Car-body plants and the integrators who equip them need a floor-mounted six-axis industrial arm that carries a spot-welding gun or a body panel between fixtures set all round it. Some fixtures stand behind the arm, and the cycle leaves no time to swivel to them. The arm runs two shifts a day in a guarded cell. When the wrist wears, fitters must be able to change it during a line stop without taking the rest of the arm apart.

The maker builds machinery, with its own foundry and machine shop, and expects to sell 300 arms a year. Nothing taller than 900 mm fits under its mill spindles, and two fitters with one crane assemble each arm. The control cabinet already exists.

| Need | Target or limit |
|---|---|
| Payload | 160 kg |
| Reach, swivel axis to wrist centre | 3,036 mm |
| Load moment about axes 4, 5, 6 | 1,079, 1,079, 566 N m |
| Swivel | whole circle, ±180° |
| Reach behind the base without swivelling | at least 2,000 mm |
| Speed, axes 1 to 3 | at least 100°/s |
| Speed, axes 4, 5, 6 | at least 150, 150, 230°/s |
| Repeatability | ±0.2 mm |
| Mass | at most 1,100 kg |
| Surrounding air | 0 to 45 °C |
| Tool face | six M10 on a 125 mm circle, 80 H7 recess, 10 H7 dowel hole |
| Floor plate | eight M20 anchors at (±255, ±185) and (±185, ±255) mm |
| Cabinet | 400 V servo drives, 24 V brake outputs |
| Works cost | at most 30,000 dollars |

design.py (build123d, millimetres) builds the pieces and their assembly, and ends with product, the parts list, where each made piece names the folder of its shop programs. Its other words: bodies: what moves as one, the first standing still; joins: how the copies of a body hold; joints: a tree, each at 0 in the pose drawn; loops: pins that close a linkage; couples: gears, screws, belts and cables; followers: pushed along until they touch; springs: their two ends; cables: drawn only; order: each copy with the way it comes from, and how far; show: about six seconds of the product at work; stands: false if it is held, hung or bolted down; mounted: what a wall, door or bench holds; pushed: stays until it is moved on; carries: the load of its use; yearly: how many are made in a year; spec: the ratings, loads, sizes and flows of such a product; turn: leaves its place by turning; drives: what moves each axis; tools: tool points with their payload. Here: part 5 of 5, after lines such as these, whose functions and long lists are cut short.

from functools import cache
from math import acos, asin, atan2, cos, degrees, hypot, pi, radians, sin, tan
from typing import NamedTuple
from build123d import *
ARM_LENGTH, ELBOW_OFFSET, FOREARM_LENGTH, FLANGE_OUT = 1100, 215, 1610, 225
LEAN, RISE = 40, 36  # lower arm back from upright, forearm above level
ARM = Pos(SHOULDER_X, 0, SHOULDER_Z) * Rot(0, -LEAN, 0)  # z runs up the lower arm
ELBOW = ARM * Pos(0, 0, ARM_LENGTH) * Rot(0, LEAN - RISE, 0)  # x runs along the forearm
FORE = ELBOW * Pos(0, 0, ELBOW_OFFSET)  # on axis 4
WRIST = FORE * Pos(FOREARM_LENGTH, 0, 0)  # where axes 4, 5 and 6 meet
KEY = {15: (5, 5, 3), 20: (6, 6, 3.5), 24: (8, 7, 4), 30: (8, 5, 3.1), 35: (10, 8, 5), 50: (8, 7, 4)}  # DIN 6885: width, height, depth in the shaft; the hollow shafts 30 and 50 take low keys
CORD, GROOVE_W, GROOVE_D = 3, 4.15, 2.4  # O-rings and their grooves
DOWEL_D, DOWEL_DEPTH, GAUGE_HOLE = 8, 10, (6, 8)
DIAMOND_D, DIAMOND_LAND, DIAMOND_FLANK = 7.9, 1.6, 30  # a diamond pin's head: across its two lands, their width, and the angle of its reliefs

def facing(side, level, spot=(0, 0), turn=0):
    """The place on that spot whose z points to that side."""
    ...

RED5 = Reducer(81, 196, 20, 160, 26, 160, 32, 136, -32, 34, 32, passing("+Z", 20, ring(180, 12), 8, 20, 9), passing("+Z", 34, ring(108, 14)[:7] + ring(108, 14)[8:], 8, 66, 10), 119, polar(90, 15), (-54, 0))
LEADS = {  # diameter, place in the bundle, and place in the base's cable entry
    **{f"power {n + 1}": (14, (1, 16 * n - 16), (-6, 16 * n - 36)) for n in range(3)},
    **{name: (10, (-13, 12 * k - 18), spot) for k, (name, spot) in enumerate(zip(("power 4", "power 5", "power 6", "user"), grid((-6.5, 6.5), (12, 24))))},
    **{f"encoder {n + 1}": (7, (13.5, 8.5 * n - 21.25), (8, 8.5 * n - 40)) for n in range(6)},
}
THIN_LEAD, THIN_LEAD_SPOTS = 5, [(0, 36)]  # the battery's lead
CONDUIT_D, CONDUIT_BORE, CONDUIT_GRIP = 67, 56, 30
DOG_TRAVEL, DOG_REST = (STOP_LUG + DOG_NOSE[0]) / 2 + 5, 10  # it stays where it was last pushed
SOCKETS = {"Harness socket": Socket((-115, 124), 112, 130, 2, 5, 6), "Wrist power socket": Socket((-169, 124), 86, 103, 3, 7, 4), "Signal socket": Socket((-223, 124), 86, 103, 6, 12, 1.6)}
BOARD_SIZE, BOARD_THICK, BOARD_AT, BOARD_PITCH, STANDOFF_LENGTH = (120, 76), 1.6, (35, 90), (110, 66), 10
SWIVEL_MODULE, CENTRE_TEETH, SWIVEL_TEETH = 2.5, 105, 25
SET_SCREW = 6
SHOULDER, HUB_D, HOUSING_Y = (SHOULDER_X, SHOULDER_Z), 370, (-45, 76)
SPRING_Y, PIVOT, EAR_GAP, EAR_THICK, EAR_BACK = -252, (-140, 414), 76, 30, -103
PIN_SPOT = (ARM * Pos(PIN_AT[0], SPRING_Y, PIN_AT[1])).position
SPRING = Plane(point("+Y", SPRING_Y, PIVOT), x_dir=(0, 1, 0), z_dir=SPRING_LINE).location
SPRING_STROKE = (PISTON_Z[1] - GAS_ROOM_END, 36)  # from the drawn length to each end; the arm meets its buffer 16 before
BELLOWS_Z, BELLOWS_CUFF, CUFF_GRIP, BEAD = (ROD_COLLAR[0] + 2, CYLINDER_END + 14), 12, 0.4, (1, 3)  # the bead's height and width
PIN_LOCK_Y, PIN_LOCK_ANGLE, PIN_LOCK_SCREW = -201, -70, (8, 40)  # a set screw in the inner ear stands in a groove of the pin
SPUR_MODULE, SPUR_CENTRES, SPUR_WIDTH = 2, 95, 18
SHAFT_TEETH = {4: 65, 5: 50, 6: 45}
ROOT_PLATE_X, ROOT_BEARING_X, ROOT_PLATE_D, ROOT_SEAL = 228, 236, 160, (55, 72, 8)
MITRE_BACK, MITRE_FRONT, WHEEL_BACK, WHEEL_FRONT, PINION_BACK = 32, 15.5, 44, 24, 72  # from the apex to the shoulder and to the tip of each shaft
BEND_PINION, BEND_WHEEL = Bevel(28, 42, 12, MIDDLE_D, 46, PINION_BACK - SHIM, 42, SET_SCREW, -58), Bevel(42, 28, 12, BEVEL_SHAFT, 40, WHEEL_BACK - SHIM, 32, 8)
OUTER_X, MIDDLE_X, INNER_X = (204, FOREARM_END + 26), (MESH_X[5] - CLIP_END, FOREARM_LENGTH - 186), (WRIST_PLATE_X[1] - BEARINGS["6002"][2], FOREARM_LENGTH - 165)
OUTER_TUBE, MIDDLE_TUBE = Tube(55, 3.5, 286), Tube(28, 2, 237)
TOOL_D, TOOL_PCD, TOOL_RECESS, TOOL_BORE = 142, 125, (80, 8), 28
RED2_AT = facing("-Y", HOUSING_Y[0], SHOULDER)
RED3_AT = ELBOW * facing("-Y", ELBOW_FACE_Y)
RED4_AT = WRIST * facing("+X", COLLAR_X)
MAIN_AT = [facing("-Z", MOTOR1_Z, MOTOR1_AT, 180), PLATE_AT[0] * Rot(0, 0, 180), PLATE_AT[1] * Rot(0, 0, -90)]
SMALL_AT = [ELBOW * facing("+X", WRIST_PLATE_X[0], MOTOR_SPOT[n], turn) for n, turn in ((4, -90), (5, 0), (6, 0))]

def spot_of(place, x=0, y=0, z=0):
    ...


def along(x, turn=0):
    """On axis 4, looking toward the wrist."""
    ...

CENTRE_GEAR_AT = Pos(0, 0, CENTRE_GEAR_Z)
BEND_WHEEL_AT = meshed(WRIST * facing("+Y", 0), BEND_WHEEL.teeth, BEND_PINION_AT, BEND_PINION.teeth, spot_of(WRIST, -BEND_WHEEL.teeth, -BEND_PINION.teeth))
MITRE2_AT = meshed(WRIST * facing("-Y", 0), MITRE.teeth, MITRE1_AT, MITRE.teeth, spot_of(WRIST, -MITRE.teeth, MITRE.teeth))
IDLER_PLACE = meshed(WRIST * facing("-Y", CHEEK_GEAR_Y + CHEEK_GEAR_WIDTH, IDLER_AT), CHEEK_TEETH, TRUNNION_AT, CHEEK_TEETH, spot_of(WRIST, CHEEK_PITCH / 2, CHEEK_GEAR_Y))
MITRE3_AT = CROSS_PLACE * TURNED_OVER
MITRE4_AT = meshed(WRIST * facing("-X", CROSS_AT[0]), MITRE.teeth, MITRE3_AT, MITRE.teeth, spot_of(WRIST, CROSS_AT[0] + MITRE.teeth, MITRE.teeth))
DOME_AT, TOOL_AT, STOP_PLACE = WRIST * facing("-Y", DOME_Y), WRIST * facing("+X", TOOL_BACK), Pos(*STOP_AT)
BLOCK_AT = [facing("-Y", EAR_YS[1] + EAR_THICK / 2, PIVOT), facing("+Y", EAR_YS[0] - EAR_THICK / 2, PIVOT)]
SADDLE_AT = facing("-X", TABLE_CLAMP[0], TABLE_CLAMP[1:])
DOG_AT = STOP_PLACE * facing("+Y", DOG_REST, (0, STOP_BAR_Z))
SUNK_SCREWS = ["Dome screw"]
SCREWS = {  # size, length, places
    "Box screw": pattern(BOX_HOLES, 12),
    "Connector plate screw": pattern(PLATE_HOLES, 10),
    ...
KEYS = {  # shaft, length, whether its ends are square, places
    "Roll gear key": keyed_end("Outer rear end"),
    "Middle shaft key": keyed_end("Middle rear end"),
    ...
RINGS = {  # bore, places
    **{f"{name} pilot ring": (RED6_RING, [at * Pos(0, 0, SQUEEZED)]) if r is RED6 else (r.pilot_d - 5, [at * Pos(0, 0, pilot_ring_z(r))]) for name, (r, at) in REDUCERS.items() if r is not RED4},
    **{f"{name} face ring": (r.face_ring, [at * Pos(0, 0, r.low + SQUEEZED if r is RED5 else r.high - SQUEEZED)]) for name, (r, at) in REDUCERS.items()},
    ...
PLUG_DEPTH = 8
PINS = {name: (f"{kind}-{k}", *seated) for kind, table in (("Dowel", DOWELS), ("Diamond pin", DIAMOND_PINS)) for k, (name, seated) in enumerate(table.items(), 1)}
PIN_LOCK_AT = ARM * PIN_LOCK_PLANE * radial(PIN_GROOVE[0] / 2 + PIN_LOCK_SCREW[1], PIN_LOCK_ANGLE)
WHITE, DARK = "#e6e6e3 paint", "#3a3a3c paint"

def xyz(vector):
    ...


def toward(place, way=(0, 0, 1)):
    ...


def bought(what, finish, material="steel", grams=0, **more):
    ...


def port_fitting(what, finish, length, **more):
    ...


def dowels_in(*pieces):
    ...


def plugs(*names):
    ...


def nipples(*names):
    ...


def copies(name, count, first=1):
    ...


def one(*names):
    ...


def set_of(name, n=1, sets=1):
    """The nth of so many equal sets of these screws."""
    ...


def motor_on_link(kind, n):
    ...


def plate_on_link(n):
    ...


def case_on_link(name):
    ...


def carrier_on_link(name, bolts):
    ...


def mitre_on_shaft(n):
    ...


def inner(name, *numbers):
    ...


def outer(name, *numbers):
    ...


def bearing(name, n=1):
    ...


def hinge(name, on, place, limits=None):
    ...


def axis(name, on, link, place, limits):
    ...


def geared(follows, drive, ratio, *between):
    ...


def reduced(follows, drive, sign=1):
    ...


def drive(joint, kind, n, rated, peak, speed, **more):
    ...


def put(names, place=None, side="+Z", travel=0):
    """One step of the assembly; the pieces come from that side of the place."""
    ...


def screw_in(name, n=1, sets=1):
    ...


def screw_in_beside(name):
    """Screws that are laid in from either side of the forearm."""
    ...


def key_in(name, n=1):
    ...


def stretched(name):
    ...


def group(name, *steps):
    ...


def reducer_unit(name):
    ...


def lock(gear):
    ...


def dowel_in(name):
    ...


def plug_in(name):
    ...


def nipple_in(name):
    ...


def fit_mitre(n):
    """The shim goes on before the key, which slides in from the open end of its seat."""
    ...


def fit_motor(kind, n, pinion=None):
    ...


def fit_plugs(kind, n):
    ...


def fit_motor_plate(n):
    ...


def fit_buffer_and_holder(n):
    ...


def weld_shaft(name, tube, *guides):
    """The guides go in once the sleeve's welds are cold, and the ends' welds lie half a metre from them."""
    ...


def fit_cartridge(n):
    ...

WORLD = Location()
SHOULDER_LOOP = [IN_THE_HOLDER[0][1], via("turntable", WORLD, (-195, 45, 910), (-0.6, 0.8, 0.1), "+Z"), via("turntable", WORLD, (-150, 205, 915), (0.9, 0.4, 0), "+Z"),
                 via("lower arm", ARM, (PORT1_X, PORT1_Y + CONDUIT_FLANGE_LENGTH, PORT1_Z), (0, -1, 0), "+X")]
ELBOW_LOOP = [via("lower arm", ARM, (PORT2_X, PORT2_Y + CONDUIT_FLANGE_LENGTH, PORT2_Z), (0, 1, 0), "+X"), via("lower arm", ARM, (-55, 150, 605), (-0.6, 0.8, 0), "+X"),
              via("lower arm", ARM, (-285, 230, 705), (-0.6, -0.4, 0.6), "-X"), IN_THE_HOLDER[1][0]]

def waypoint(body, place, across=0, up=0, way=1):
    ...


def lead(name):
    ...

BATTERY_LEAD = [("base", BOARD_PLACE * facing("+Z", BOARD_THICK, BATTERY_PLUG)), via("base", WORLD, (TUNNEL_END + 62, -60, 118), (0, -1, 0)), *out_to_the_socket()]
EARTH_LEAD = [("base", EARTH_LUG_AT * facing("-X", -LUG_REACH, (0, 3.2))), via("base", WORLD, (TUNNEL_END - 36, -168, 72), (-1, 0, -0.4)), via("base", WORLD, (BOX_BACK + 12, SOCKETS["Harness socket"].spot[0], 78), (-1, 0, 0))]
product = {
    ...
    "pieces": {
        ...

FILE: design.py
        "Pin set screw": {"bought": "ISO4026 M%dx%d" % PIN_LOCK_SCREW},
        "Grommet": bought("split cable grommet 72, with a gripping hole for each cable", "black rubber", "rubber EPDM"),
        "Tube grommet": bought("cable grommet 76 x 62", "black rubber", "rubber EPDM"),
        "Clamp insert": bought("split cable clamp insert 58 x 43, with a gripping hole for each cable", "black rubber", "rubber EPDM"),
        "Buffer": bought("stop buffer 44 x 21, polyurethane on a 32 core of tempered steel", "black plastic", grams=230),
        "Band clamp": bought("band clamp 100 x 11", "blackened steel", flexible=True),
        "Rod band clamp": bought("band clamp 80 x 11", "blackened steel", flexible=True),
        "Harness socket": bought("heavy-duty connector size 24 B with earth contact, 1000 V, five modules of 2 poles 70 A", "grey paint", "aluminium", 480),
        "Wrist power socket": bought("heavy-duty connector size 16 B with earth contact, 690 V, three modules of 3 poles 40 A and one of 12 poles 10 A", "grey paint", "aluminium", 350),
        "Signal socket": bought("heavy-duty connector size 16 B with earth contact, 72 poles 10 A", "grey paint", "aluminium", 350),
        "User socket": bought("panel socket M24, 17 poles, 24 V", "nickel", "brass", 60, threads=[{"male": True, "d": 24, "pitch": 1.5, "from": [0, 0, 0], "to": [0, 0, -12]}]),
        "Main power plug": bought("angle plug M40, motor and brake, 600 V 70 A", DARK, "zinc", 260),
        "Wrist power plug": bought("angle plug M23, motor and brake, 600 V 30 A", DARK, "zinc", 130),
        **{f"{kind} signal plug": bought("angle plug M17, encoder, 12 poles", DARK, "zinc", 60) for kind in ("Main", "Wrist")},
        "Standoff": {"bought": f"STANDOFF M3x{STANDOFF_LENGTH}"},
        "Dowel": {"bought": f"ISO2338 {DOWEL_D}x{2 * DOWEL_DEPTH}"},
        "Diamond pin": bought(f"diamond locating pin, hardened and ground, shank {DOWEL_D} p6 x {DOWEL_DEPTH}, head {DIAMOND_D} x {DOWEL_DEPTH} with lands of {DIAMOND_LAND}", "steel"),
        "Set screw": {"bought": f"ISO4026 M{SET_SCREW}x{SET_SCREW}"},
        "Grease plug": port_fitting("taper pipe plug DIN 906 M10x1", WHITE, PLUG_DEPTH),
        "Grease nipple": port_fitting("grease nipple DIN 71412 A M10x1", "zinc steel", 5.5),
        **{name: {"bought": f"ISO{10642 if name in SUNK_SCREWS else 4762} M{size}x{length}", "finish": WHITE if name in ("Swivel case screw", "Forearm screw", "Collar screw", "Pivot block screw", "Turntable bolt") else "blackened steel"} for name, (size, length, _) in SCREWS.items()},
        **{name: bought(f"parallel key DIN 6885 {'B' if square else 'A'} {KEY[d][0]} x {KEY[d][1]} x {length}", "steel") for name, (d, length, square, _) in KEYS.items()},
        **{name: {"bought": f"ORING {d}x{CORD}"} for name, (d, _) in RINGS.items()},
    },
    "bodies": {
        "base": one("Base"),
        "stop dog": one("Stop dog", "Dog bush"),
        "turntable": one("Turntable", "Tube seal", "Pivot pin", "Pivot block-1", "Pivot block-2", "Harness clamp", "Clamp insert") + nipples("swivel") + dowels_in("Turntable") + set_of("Pivot block screw") + carrier_on_link("Swivel", "Turntable bolt") + case_on_link("Shoulder")
        + set_of("Clamp screw") + plate_on_link(1) + motor_on_link("Main", 1) + motor_on_link("Main", 2),
        "centre gear": one("Centre gear", "Swivel reducer input") + set_of("Centre gear screw") + outer("Tube"),
        "swivel rotor": one("Main motor rotor-1", "Swivel pinion", "Set screw-1"),
        "shoulder rotor": one("Main motor rotor-2", "Shoulder reducer input"),
        "spring rod": one("Gas spring rod", "Bellows", "Rod band clamp"),
        "spring cylinder": one("Gas spring cylinder", "Charging valve", "Band clamp"),
        "lower arm": one("Lower arm", "Clevis pin", "Pin set screw", "Grommet-1", "Grommet-2") + copies("Conduit flange", 2) + set_of("Conduit screw") + plugs("shoulder", "elbow") + dowels_in("Lower arm")
        + carrier_on_link("Shoulder", "Shoulder bolt") + carrier_on_link("Elbow", "Elbow bolt"),
        "forearm": one("Elbow housing", "Sealing cap", "Motor guard", "User panel", "User socket", "User grommet", "Wrist motor plate", "Bearing plate", "Bearing plate ring", "Root circlip", "Root seal", "Pinion pin", "Forearm")
        + plugs("gearbox", "roll") + nipples("gearbox", "roll") + dowels_in("Elbow housing", "Forearm") + copies("Retainer washer", 2)
        + [copy for name in ("Guard", "Panel", "Wrist plate", "Retainer", "Forearm") for copy in set_of(f"{name} screw")] + case_on_link("Elbow") + case_on_link("Roll") + plate_on_link(2) + motor_on_link("Main", 3)
        + [copy for n in (1, 2, 3) for copy in motor_on_link("Wrist", n)] + outer("Root") + outer("Shaft") + inner("Pinion"),
        "elbow rotor": one("Main motor rotor-3", "Elbow reducer input"),
        "roll rotor": one("Wrist motor rotor-1", "Roll pinion", "Set screw-2") + outer("Pinion"),
        "bend rotor": one("Wrist motor rotor-2", "Bend pinion", "Set screw-3"),
        "twist rotor": one("Wrist motor rotor-3", "Twist pinion", "Set screw-4"),
        "outer shaft": one("Outer guide sleeve", "Outer rear end", "Outer front end", "Middle guide bearing", "Seal sleeve", "Roll gear", "Gear circlip", "Set screw-6", "Roll gear key", "Roll reducer input")
        + copies("Outer tube", 2) + inner("Root") + outer("Gear"),
        "middle shaft": one("Middle guide sleeve", "Middle rear end", "Middle front end", "Guide race", "Inner guide bearing", "Bend gear", "Middle shaft key", "Circlip") + copies("Middle tube", 2) + copies("Needle bearing", 2) + inner("Gear")
        + one("Pinion shaft", "Nose bearing", "Bore circlip", "Bevel pinion", "Bevel pinion key", "Bevel pinion shim", "Set screw-7") + inner("Sleeve", 1, 2) + outer("Tail"),
        "inner shaft": one("Inner shaft", "Twist gear", "Twist gear key", "Set screw-5", "Mitre shaft", "Tail circlip") + mitre_on_shaft(1) + inner("Shaft") + inner("Tail"),
        "wrist": one("Wrist body", "Pinion sleeve", "Cheek seal") + copies("End seal", 2) + plugs("knuckle") + dowels_in("Wrist body") + carrier_on_link("Roll", "Roll bolt") + carrier_on_link("Bend", "Bend bolt") + outer("Sleeve", 1, 2) + outer("Cheek"),
        "bevel wheel": one("Bevel wheel", "Bend reducer input", *[f"Bevel wheel {part}" for part in ("shim", "key", "washer", "screw")]),

        "trunnion shaft": one("Cheek shaft-1", "Bearing spacer-1") + mitre_on_shaft(2) + inner("Cartridge", 1, 2),
        "fork": one("Fork", "Dome", "Dome ring", "Cartridge-1", "Cartridge-2", "Idler pin", "Idler circlip", "Gasket", "Gear cover") + plugs("dome", "fork") + nipples("wrist") + dowels_in("Fork")
        + set_of("Dome screw") + set_of("Cartridge screw") + set_of("Gear cover screw") + case_on_link("Bend") + case_on_link("Twist") + inner("Cheek") + outer("Cartridge", 1, 2, 3, 4) + inner("Idler"),
        "idler": one("Idler") + outer("Idler"),
        "cross shaft": one("Cheek shaft-2", "Bearing spacer-2") + mitre_on_shaft(3) + inner("Cartridge", 3, 4),
        "twist input": one("Twist reducer input") + mitre_on_shaft(4),
        "flange": one("Tool flange", "Flange cap") + dowels_in("Tool flange") + carrier_on_link("Twist", "Flange screw"),
    },
    "joins": [
        ["Box frame-1", "Box wrap-1", "weld"],
        *[[f"{shaft} tube-{n}", f"{shaft} {piece}-1", "weld"] for shaft in ("Outer", "Middle") for n, end in ((1, "rear end"), (2, "front end")) for piece in (end, "guide sleeve")],
        *[[*one(*pair), "snap"] for pair in (("Circlip", "Middle rear end"), ("Tail circlip", "Mitre shaft"), ("Idler circlip", "Idler pin"), ("Bore circlip", "Pinion shaft"), ("Gear circlip", "Roll gear"), ("Root circlip", "Bearing plate"))],
        ["Rod band clamp-1", "Gas spring rod-1", "clamp"],
        ["Rod band clamp-1", "Bellows-1", "clamp"],
        ["Band clamp-1", "Gas spring cylinder-1", "clamp"],
        *[[*one(a, b), "press"] for a, b in [
            *[(standoff, "Battery cover") for standoff in copies("Standoff", 4)],
            *[(nut, "Box wrap") for nut in copies("Clinch nut", 4)],
            ("Cable entry", "Base"), ("Cable tube", "Base"), ("Tube seal", "Turntable"), ("Input seal-1", "Motor plate-1"), ("Input seal-2", "Motor plate-2"), ("Grommet-1", "Lower arm"), ("Grommet-2", "Lower arm"),
            *[(copy, piece) for copy, piece, _ in PINS.values()],
            ("Tube grommet", "Cable tube"), ("Dog bush", "Stop dog"), ("End seal-1", "Roll reducer carrier"), ("End seal-2", "Roll reducer carrier"), ("Cheek seal", "Wrist body"), ("Nose bearing", "Pinion shaft"),
            ("Middle guide bearing", "Outer guide sleeve"), ("Inner guide bearing", "Middle guide sleeve"), ("Guide race", "Middle guide sleeve"), ("Seal sleeve", "Outer rear end"), ("Pinion pin", "Elbow housing"),
            ("Sealing cap", "Elbow housing"), ("Bearing plate", "Elbow housing"), ("Root seal", "Bearing plate"), ("User grommet", "Elbow housing"), ("Bend gear", "Middle rear end"),
            ("Needle bearing-1", "Middle rear end"), ("Needle bearing-2", "Middle front end"), ("Idler pin", "Fork"), ("Flange cap", "Tool flange")]],
        # bearing seats are light drive fits
        *[[race, *one(piece), "press"] for name, n, shaft, housing in [
            ("Tube", 1, "Cable tube", "Centre gear"), ("Root", 1, "Outer rear end", "Bearing plate"), ("Gear", 1, "Middle rear end", "Roll gear"), ("Cheek", 1, "Cartridge-1", "Wrist body"), ("Idler", 1, "Idler pin", "Idler"),
            *[("Sleeve", n, "Pinion shaft", "Pinion sleeve") for n in (1, 2)], *[("Cartridge", n, f"Cheek shaft-{(n + 1) // 2}", f"Cartridge-{(n + 1) // 2}") for n in (1, 2, 3, 4)],
            ("Pinion", 1, "Pinion pin", "Roll pinion"), ("Shaft", 1, "Inner shaft", "Wrist motor plate"), ("Tail", 1, "Mitre shaft", "Pinion shaft")]
          for race, piece in zip(bearing(name, n), (shaft, housing))],
        *[[f"{kind} {plug} plug-{n}", f"{kind} motor {part}-{n}", "press"] for kind in ("Main", "Wrist") for n in (1, 2, 3) for plug, part in (("power", "brake"), ("signal", "encoder"))],
    ],
    "joints": [
        axis("swivel", "base", "turntable", WORLD, [-180, 180]),
        axis("shoulder", "turntable", "lower arm", facing("+Y", HOUSING_Y[0], SHOULDER), [LEAN - 65, LEAN + 80]),
        axis("elbow", "lower arm", "forearm", RED3_AT, [LEAN - RISE - 80, LEAN - RISE + 190]),
        axis("roll", "forearm", "wrist", RED4_AT, [-360, 360]),
        axis("bend", "wrist", "fork", WRIST * facing("-Y", 0), [-128, 128]),
        axis("twist", "fork", "flange", TOOL_AT, [-360, 360]),
        hinge("centre gear", "turntable", CENTRE_GEAR_AT),
        hinge("swivel rotor", "turntable", MAIN_AT[0]),
        hinge("shoulder rotor", "turntable", MAIN_AT[1]),
        hinge("elbow rotor", "forearm", MAIN_AT[2]),
        *[hinge(f"{name} rotor", "forearm", at) for name, at in zip(("roll", "bend", "twist"), SMALL_AT)],
        hinge("outer shaft", "forearm", along(ROOT_BEARING_X)),
        hinge("middle shaft", "forearm", along(FOREARM_LENGTH - PINION_BACK)),
        hinge("bevel wheel", "fork", BEND_WHEEL_AT),
        hinge("inner shaft", "forearm", along(INNER_X[0])),
        hinge("trunnion shaft", "fork", MITRE2_AT),
        hinge("idler", "fork", IDLER_PLACE),
        hinge("cross shaft", "fork", MITRE3_AT),
        hinge("twist input", "fork", MITRE4_AT),
        hinge("spring rod", "turntable", facing("+Y", SPRING_Y, PIVOT)),
        {**hinge("spring cylinder", "spring rod", SPRING, list(SPRING_STROKE)), "type": "slide"},
        {**hinge("stop dog", "base", DOG_AT, [-DOG_TRAVEL - DOG_REST, DOG_TRAVEL - DOG_REST]), "type": "slide"},
    ],
    "followers": [{"joint": "stop dog", "between": ["Stop dog-1", "Turntable-1"], "pushed": True}],
    "loops": [{"between": ["spring cylinder", "lower arm"], "at": xyz(PIN_SPOT), "axis": [0, 1, 0]}],
    "springs": [{"copy": "Bellows-1", "from": ["spring rod", xyz(spot_of(SPRING, z=BELLOWS_Z[0]))], "to": ["spring cylinder", xyz(spot_of(SPRING, z=BELLOWS_Z[1]))]}],
    # The wrist is a differential: the middle shaft also turns by all of roll, and the inner shaft by all of roll and of bend.
    "couples": [
        reduced("centre gear", "swivel"),
        geared("swivel rotor", "centre gear", CENTRE_TEETH / SWIVEL_TEETH, "Swivel pinion", "Centre gear"),
        reduced("shoulder rotor", "shoulder", -1),
        reduced("elbow rotor", "elbow", -1),
        reduced("outer shaft", "roll"),
        reduced("bevel wheel", "bend"),
        geared("middle shaft", "bevel wheel", -BEND_WHEEL.teeth / BEND_PINION.teeth * (1 - 1 / RED5.ratio), "Bevel pinion", "Bevel wheel"),  # less the fork's own turn
        reduced("twist input", "twist", -1),
        geared("cross shaft", "twist input", -1, "Mitre gear-3", "Mitre gear-4"),
        geared("idler", "cross shaft", -1, "Idler", "Cheek shaft-2"),
        geared("trunnion shaft", "idler", -1, "Cheek shaft-1", "Idler"),
        geared("inner shaft", "trunnion shaft", -1, "Mitre gear-1", "Mitre gear-2"),
        *[geared(f"{name.lower()} rotor", shaft, -SHAFT_TEETH[n] / (SPUR_CENTRES - SHAFT_TEETH[n]), f"{name} pinion", f"{name} gear") for n, name, shaft in ((4, "Roll", "outer shaft"), (5, "Bend", "middle shaft"), (6, "Twist", "inner shaft"))],
    ],
    # Rated: motor x ratio x 0.85 for the reducer, 0.98 a spur mesh and 0.97 a bevel mesh, but no more than the reducer's torque at 5 rpm. Peak: the reducer's limit.
    # Weight and 160 kg ask up to 9,500 of the shoulder; the gas spring leaves 5,000 reaching forward and 5,300 reaching back over the top, and the elbow takes 4,320.
    # The load's full offset adds 730 to each, which the shoulder's motor holds with 31 of its 35 N m.
    # Gas spring, weight, payload and the swivel's peak, on ramps of 0.5 s or more to full speed, put at most 13,300 on the shoulder's main bearings.
    "drives": [
        drive("swivel", "Main", 1, 4300, 7800, 120),
        drive("shoulder", "Main", 2, 5700, 12200, 115),
        drive("elbow", "Main", 3, 5150, 9300, 115),
        drive("roll", "Wrist", 1, 1140, 2500, 174),
        drive("bend", "Wrist", 2, 1220, 2200, 172, **{"with": "roll"}),
        drive("twist", "Wrist", 3, 570, 1030, 260, **{"with": "bend"}),  # and with roll
    ],
    "tools": [{"on": "Tool flange-1", "at": xyz(spot_of(WRIST, FLANGE_OUT)), "payload_kg": 160}],
    # Supply, from the controller's cabinet through the three sockets (8 kW in all); fuses, overload trips and the stop circuit are in the cabinet:
    #   400 V three-phase, 24 A rated and 60 A peak (330 V back at top speed): servo drives 1 to 3 -> 9 poles of the harness socket -> leads "power 1" to "power 3" (4 x 5.5 mm2) -> main motors
    #   400 V three-phase, 10 A rated and 30 A peak (305 V back at top speed): servo drives 4 to 6 -> 9 poles of the wrist power socket -> leads "power 4" to "power 6" (4 x 2 mm2) -> wrist motors
    #   24 V, 1.2 A a main brake and 0.8 A a wrist brake: brake outputs 1 to 6 -> 12 poles of the wrist power socket -> a pair in each power lead; the cabinet's stop circuit cuts drives and brakes
    #   5 V, 0.1 A each: encoder inputs 1 to 6 -> 48 poles of the signal socket -> leads "encoder 1" to "encoder 6", which also carry the winding thermistors
    #   earth: the harness socket's earth contact -> earth lead (6 mm2) -> lug on a bare spot of box and base; and a core of each power lead -> its motor's frame
    #   3.6 V, under 1 mA: two lithium cells, diodes and a fuse on the backup board -> battery lead -> signal socket -> a pair in each encoder lead
    #   24 V, 2 A: the cabinet's user inputs and outputs -> 17 poles of the signal socket -> lead "user" -> user socket
    "cables": [*map(lead, LEADS), *[{"d": d, "finish": finish, "through": [waypoint(*p) for p in way]} for d, way, finish in (
        (THIN_LEAD, BATTERY_LEAD, "black rubber"), (THIN_LEAD, EARTH_LEAD, "green plastic"), (CONDUIT_D, SHOULDER_LOOP, "black plastic"), (CONDUIT_D, ELBOW_LOOP, "black plastic"))]],
    "order": [
        put("Base-1"),
        put("Cable tube-1", WORLD, "+Z", 90), plug_in("swivel"), dowel_in("Swivel case"),
        put("Stop frame-1", WORLD, "+Z", 30), screw_in("Stop screw"), group("dog", put("Stop dog-1"), put("Dog bush-1", WORLD, "+Y", 50)), put("@dog", WORLD, "+Z", 70), put(copies("Stop ring", 2), WORLD, "+Z", 70),
        put("Stop bar-1", WORLD, "+Y", 316), put("Stop set screw-1", WORLD, "-X", 30), put(copies("Ring set screw", 2), WORLD, "+X", 30),
        group("swivel reducer", *reducer_unit("Swivel")), put("@swivel reducer", WORLD, "+Z", 240), screw_in("Swivel case screw"),
        put("Centre gear-1", WORLD, "+Z", 100), screw_in("Centre gear screw"), put(bearing("Tube"), WORLD, "+Z", 90),
        group("turntable", put("Turntable-1"), dowel_in("Swivel carrier"), dowel_in("Shoulder case"), nipple_in("swivel")),
        put("@turntable", WORLD, "+Z", 130), screw_in("Turntable bolt"), put("Tube seal-1", WORLD, "+Z", 30), put("Tube grommet-1", WORLD, "+Z", 25),
        *fit_motor("Main", 1, "Swivel pinion"),
        group("shoulder reducer", *reducer_unit("Shoulder")), put("@shoulder reducer", RED2_AT, "+Z", 130), screw_in("Shoulder case screw"),
        *fit_buffer_and_holder(1), put("Clamp insert-1", SADDLE_AT, "+Z", 20), put("Harness clamp-1", SADDLE_AT, "+Z", 50), screw_in("Clamp screw"),
        group("lower arm", put("Lower arm-1"), put(copies("Grommet", 2), ARM, "+Y", 25), put(copies("Conduit flange", 2), ARM, "+Y", 15), screw_in("Conduit screw"),
              plug_in("shoulder"), plug_in("elbow"), dowel_in("Shoulder carrier"), dowel_in("Elbow carrier")),
        put("@lower arm", RED2_AT, "+Z", 90), screw_in("Shoulder bolt"),
        *fit_motor_plate(1), *fit_motor("Main", 2),
        group("gas spring", put(one("Gas spring rod", "Gas spring cylinder")), put("Charging valve-1", SPRING, "+Y", 20), stretched("Bellows"), stretched("Rod band clamp"), stretched("Band clamp"), put("Pivot pin-1", WORLD, "-Y", 110)),
        {**put("@gas spring", SPRING, "-Z", 120), "turn": {"at": xyz(PIN_SPOT), "axis": [0, 1, 0], "angle": 16}},
        put("Clevis pin-1", WORLD, "-Y", 145), put("Pin set screw-1", PIN_LOCK_AT, "+Z", 50),
        *[step for n in (1, 2) for step in (put(f"Pivot block-{n}", BLOCK_AT[n - 1], "-Z", 25), screw_in("Pivot block screw", n, 2))],
        # the gas spring, which went in empty, is charged now
        group("elbow reducer", *reducer_unit("Elbow")),
        group("elbow", put("Elbow housing-1"), *map(dowel_in, ("Elbow case", "forearm 1", "forearm 2", "plate 1", "plate 2")), put("Pinion pin-1", FORE, "-X", 120),
              put("@elbow reducer", RED3_AT, "+Z", 130), screw_in("Elbow case screw"), *fit_buffer_and_holder(2)),
        put("@elbow", ELBOW, "+Y", 70), screw_in("Elbow bolt"),
        *fit_motor_plate(2), put("User grommet-1", ELBOW, "-X", 20), put("Motor guard-1", ELBOW, "-X", 15), screw_in("Guard screw"), *fit_motor("Main", 3),
        put("User socket-1", ELBOW, "+Y", 20), nipple_in("gearbox"), plug_in("gearbox"), put("User panel-1", ELBOW, "+X", 20), screw_in("Panel screw"),
        group("outer shaft", *weld_shaft("Outer", OUTER_TUBE, "Middle guide bearing"), put("Seal sleeve-1", FORE, "-X", 75),
              group("bearing plate", put("Bearing plate-1"), put("Root seal-1", FORE, "-X", 40), put(bearing("Root"), FORE, "-X", 30), put("Root circlip-1", FORE, "-X", 15), stretched("Bearing plate ring")), put("@bearing plate", FORE, "-X", 70),
              key_in("Roll gear key"), put("Roll gear-1", FORE, "-X", 40), lock("Roll gear")),
        put("@outer shaft", FORE, "+X", 70), put("Forearm-1", FORE, "+X", 1150), *screw_in_beside("Forearm screw"),
        dowel_in("Roll case"), dowel_in("collar"),
        group("shafts", *weld_shaft("Middle", MIDDLE_TUBE, "Guide race", "Inner guide bearing"), put("Needle bearing-1", FORE, "-X", 20), put("Needle bearing-2", FORE, "+X", 35),
              put("Inner shaft-1", FORE, "+X", 1340), key_in("Twist gear key")),
        put("@shafts", FORE, "+X", 1280),
        put(bearing("Gear"), FORE, "-X", 110), put("Gear circlip-1", FORE, "-X", 100),
        {"put": ["Middle shaft key-1"], "path": [toward(FORE, (0, 8, 0)), toward(FORE, (-100, 0, 0))]}, put("Bend gear-1", FORE, "-X", 90), put("Circlip-1", FORE, "-X", 55), put("Twist gear-1", FORE, "-X", 50),
        put("Set screw-5", ELBOW, "-Y", 145), put("Sealing cap-1", ELBOW, "-Y", 35),
        group("wrist motor plate", put("Wrist motor plate-1"), put(bearing("Shaft"), FORE, "+X", 15), put(copies("Retainer washer", 2), FORE, "+X", 10), screw_in("Retainer screw")),
        {"put": ["@wrist motor plate"], "path": [toward(FORE, (-13, 0, 0)), toward(FORE, (0, 0, 300))]}, screw_in("Wrist plate screw"),
        *fit_motor("Wrist", 3, "Twist pinion"), *fit_motor("Wrist", 2, "Bend pinion"), *fit_motor("Wrist", 1, "Roll pinion"),
        group("wrist",
              put("Wrist body-1"), plug_in("knuckle"), put(bearing("Cheek"), WRIST, "+Y", 30), put("Cheek seal-1", WRIST, "+Y", 15), put("Fork-1", WRIST, "+X", 190), plug_in("fork"),
              *map(dowel_in, ("Roll carrier", "Bend carrier", "Bend case", "Twist case")), *fit_cartridge(1), *fit_cartridge(2),
              group("idler", put("Idler-1"), put(bearing("Idler"), WRIST, "+Y", 15)),
              group("idler on its pin", put("Idler pin-1"), put("@idler", WRIST, "+Y", 20), put("Idler circlip-1", WRIST, "+Y", 10)), put("@idler on its pin", WRIST, "+Y", 35),  # the ram bears on the pin's end, and a forked anvil backs the cheek beside the knuckle
              put("Gasket-1", WRIST, "+Y", 10), put("Gear cover-1", WRIST, "+Y", 10), screw_in("Gear cover screw"), nipple_in("wrist"),
              group("twist reducer", *reducer_unit("Twist"), *fit_mitre(4)), put("@twist reducer", WRIST, "+X", 50), screw_in("Twist case screw"),
              group("flange", put("Tool flange-1"), dowel_in("Twist carrier")), put("@flange", WRIST, "+X", 20), screw_in("Flange screw"), put("Flange cap-1", WRIST, "+X", 30),
              group("mitre shaft", put("Mitre shaft-1"), put(bearing("Tail"), FORE, "+X", 150), stretched("Tail circlip")),
              group("input shafts", put("Pinion shaft-1"), put("Nose bearing-1", FORE, "+X", 20), put("@mitre shaft", FORE, "-X", 200), put("Bore circlip-1", FORE, "-X", 60),
                    put(bearing("Sleeve", 1), FORE, "+X", 135), put("Pinion sleeve-1", FORE, "+X", 210), put(bearing("Sleeve", 2), FORE, "+X", 75),
                    put("Bevel pinion shim-1", FORE, "+X", 60), key_in("Bevel pinion key"), put("Bevel pinion-1", FORE, "+X", 60), lock("Bevel pinion"), *fit_mitre(1)),
              put("@input shafts", FORE, "-X", 225),
              group("bend reducer", *reducer_unit("Bend"), stretched("Dome ring"), put("Bevel wheel shim-1", WRIST, "+Y", 30), key_in("Bevel wheel key"), put("Bevel wheel-1", WRIST, "+Y", 30),
                    put("Bevel wheel washer-1", WRIST, "+Y", 10), screw_in("Bevel wheel screw")),
              put("@bend reducer", WRIST, "-Y", 90), screw_in("Bend case screw"), screw_in("Bend bolt"),
              put("Dome-1", WRIST, "-Y", 40), screw_in("Dome screw"), plug_in("dome"),
              group("roll reducer", *reducer_unit("Roll"), put("End seal-1", FORE, "-X", 20), put("End seal-2", FORE, "+X", 20), nipple_in("roll"), plug_in("roll")),
              put("@roll reducer", FORE, "-X", 30), screw_in("Roll bolt")),
        put("@wrist", FORE, "+X", 140), *screw_in_beside("Collar screw"),
        *[fit_plugs(kind, n) for kind in ("Main", "Wrist") for n in (1, 2, 3)],
        put("Cable entry-1", WORLD, "-X", 30),
        group("box", put("Box wrap-1"), put(copies("Clinch nut", 4), WORLD, "+X", 10), put("Box frame-1", WORLD, "+X", 130)), put("@box", WORLD, "-X", 20), screw_in("Box screw"),
        put("Earth lug-1", WORLD, "-X", 130), put("Lock washer-1", WORLD, "-X", 130), screw_in("Earth screw"),
        group("connector plate", put("Connector plate-1"), put(one(*SOCKETS), WORLD, "-X", 25), screw_in("Socket screw")), put("@connector plate", WORLD, "-X", 25), screw_in("Connector plate screw"),
        group("battery cover", put("Battery cover-1"), put(copies("Standoff", 4), WORLD, "-X", 15), put("Backup board-1", WORLD, "+X", 10), screw_in("Board screw")), put("@battery cover", WORLD, "-X", 40), screw_in("Battery cover screw"),
    ],
    "show": [
        {"move": {"swivel": -60, "shoulder": 70, "elbow": 4, "bend": -60}, "seconds": 1.4},
        {"move": {"shoulder": 85, "elbow": 9, "bend": -50, "twist": 90}, "seconds": 0.8},
        {"move": {"swivel": 30, "shoulder": 40, "elbow": 10, "roll": 90, "bend": 60, "twist": -90}, "seconds": 1.6},
        {"move": {"swivel": 70, "shoulder": 60, "elbow": -16, "roll": 0, "bend": -50, "twist": 0}, "seconds": 1.1},
        {"move": {"swivel": 0, "shoulder": 0, "elbow": 0, "bend": 0}, "seconds": 1.3},
    ],
    "carries": [{"on": ["Tool flange-1"], "newtons": 1570}],
    "stands": False,
    "mounted": ["Base-1"],  # by eight M20 anchors, in a guarded cell
    "spec": {"grams": 987000, "mates": [["Tool flange-1", f"PCD {TOOL_PCD}"]],
             "loads": [{"joint": joint, "newton_metres": allowed} for joint, allowed in (("roll", 1079), ("bend", 1079), ("twist", 566))]},
}
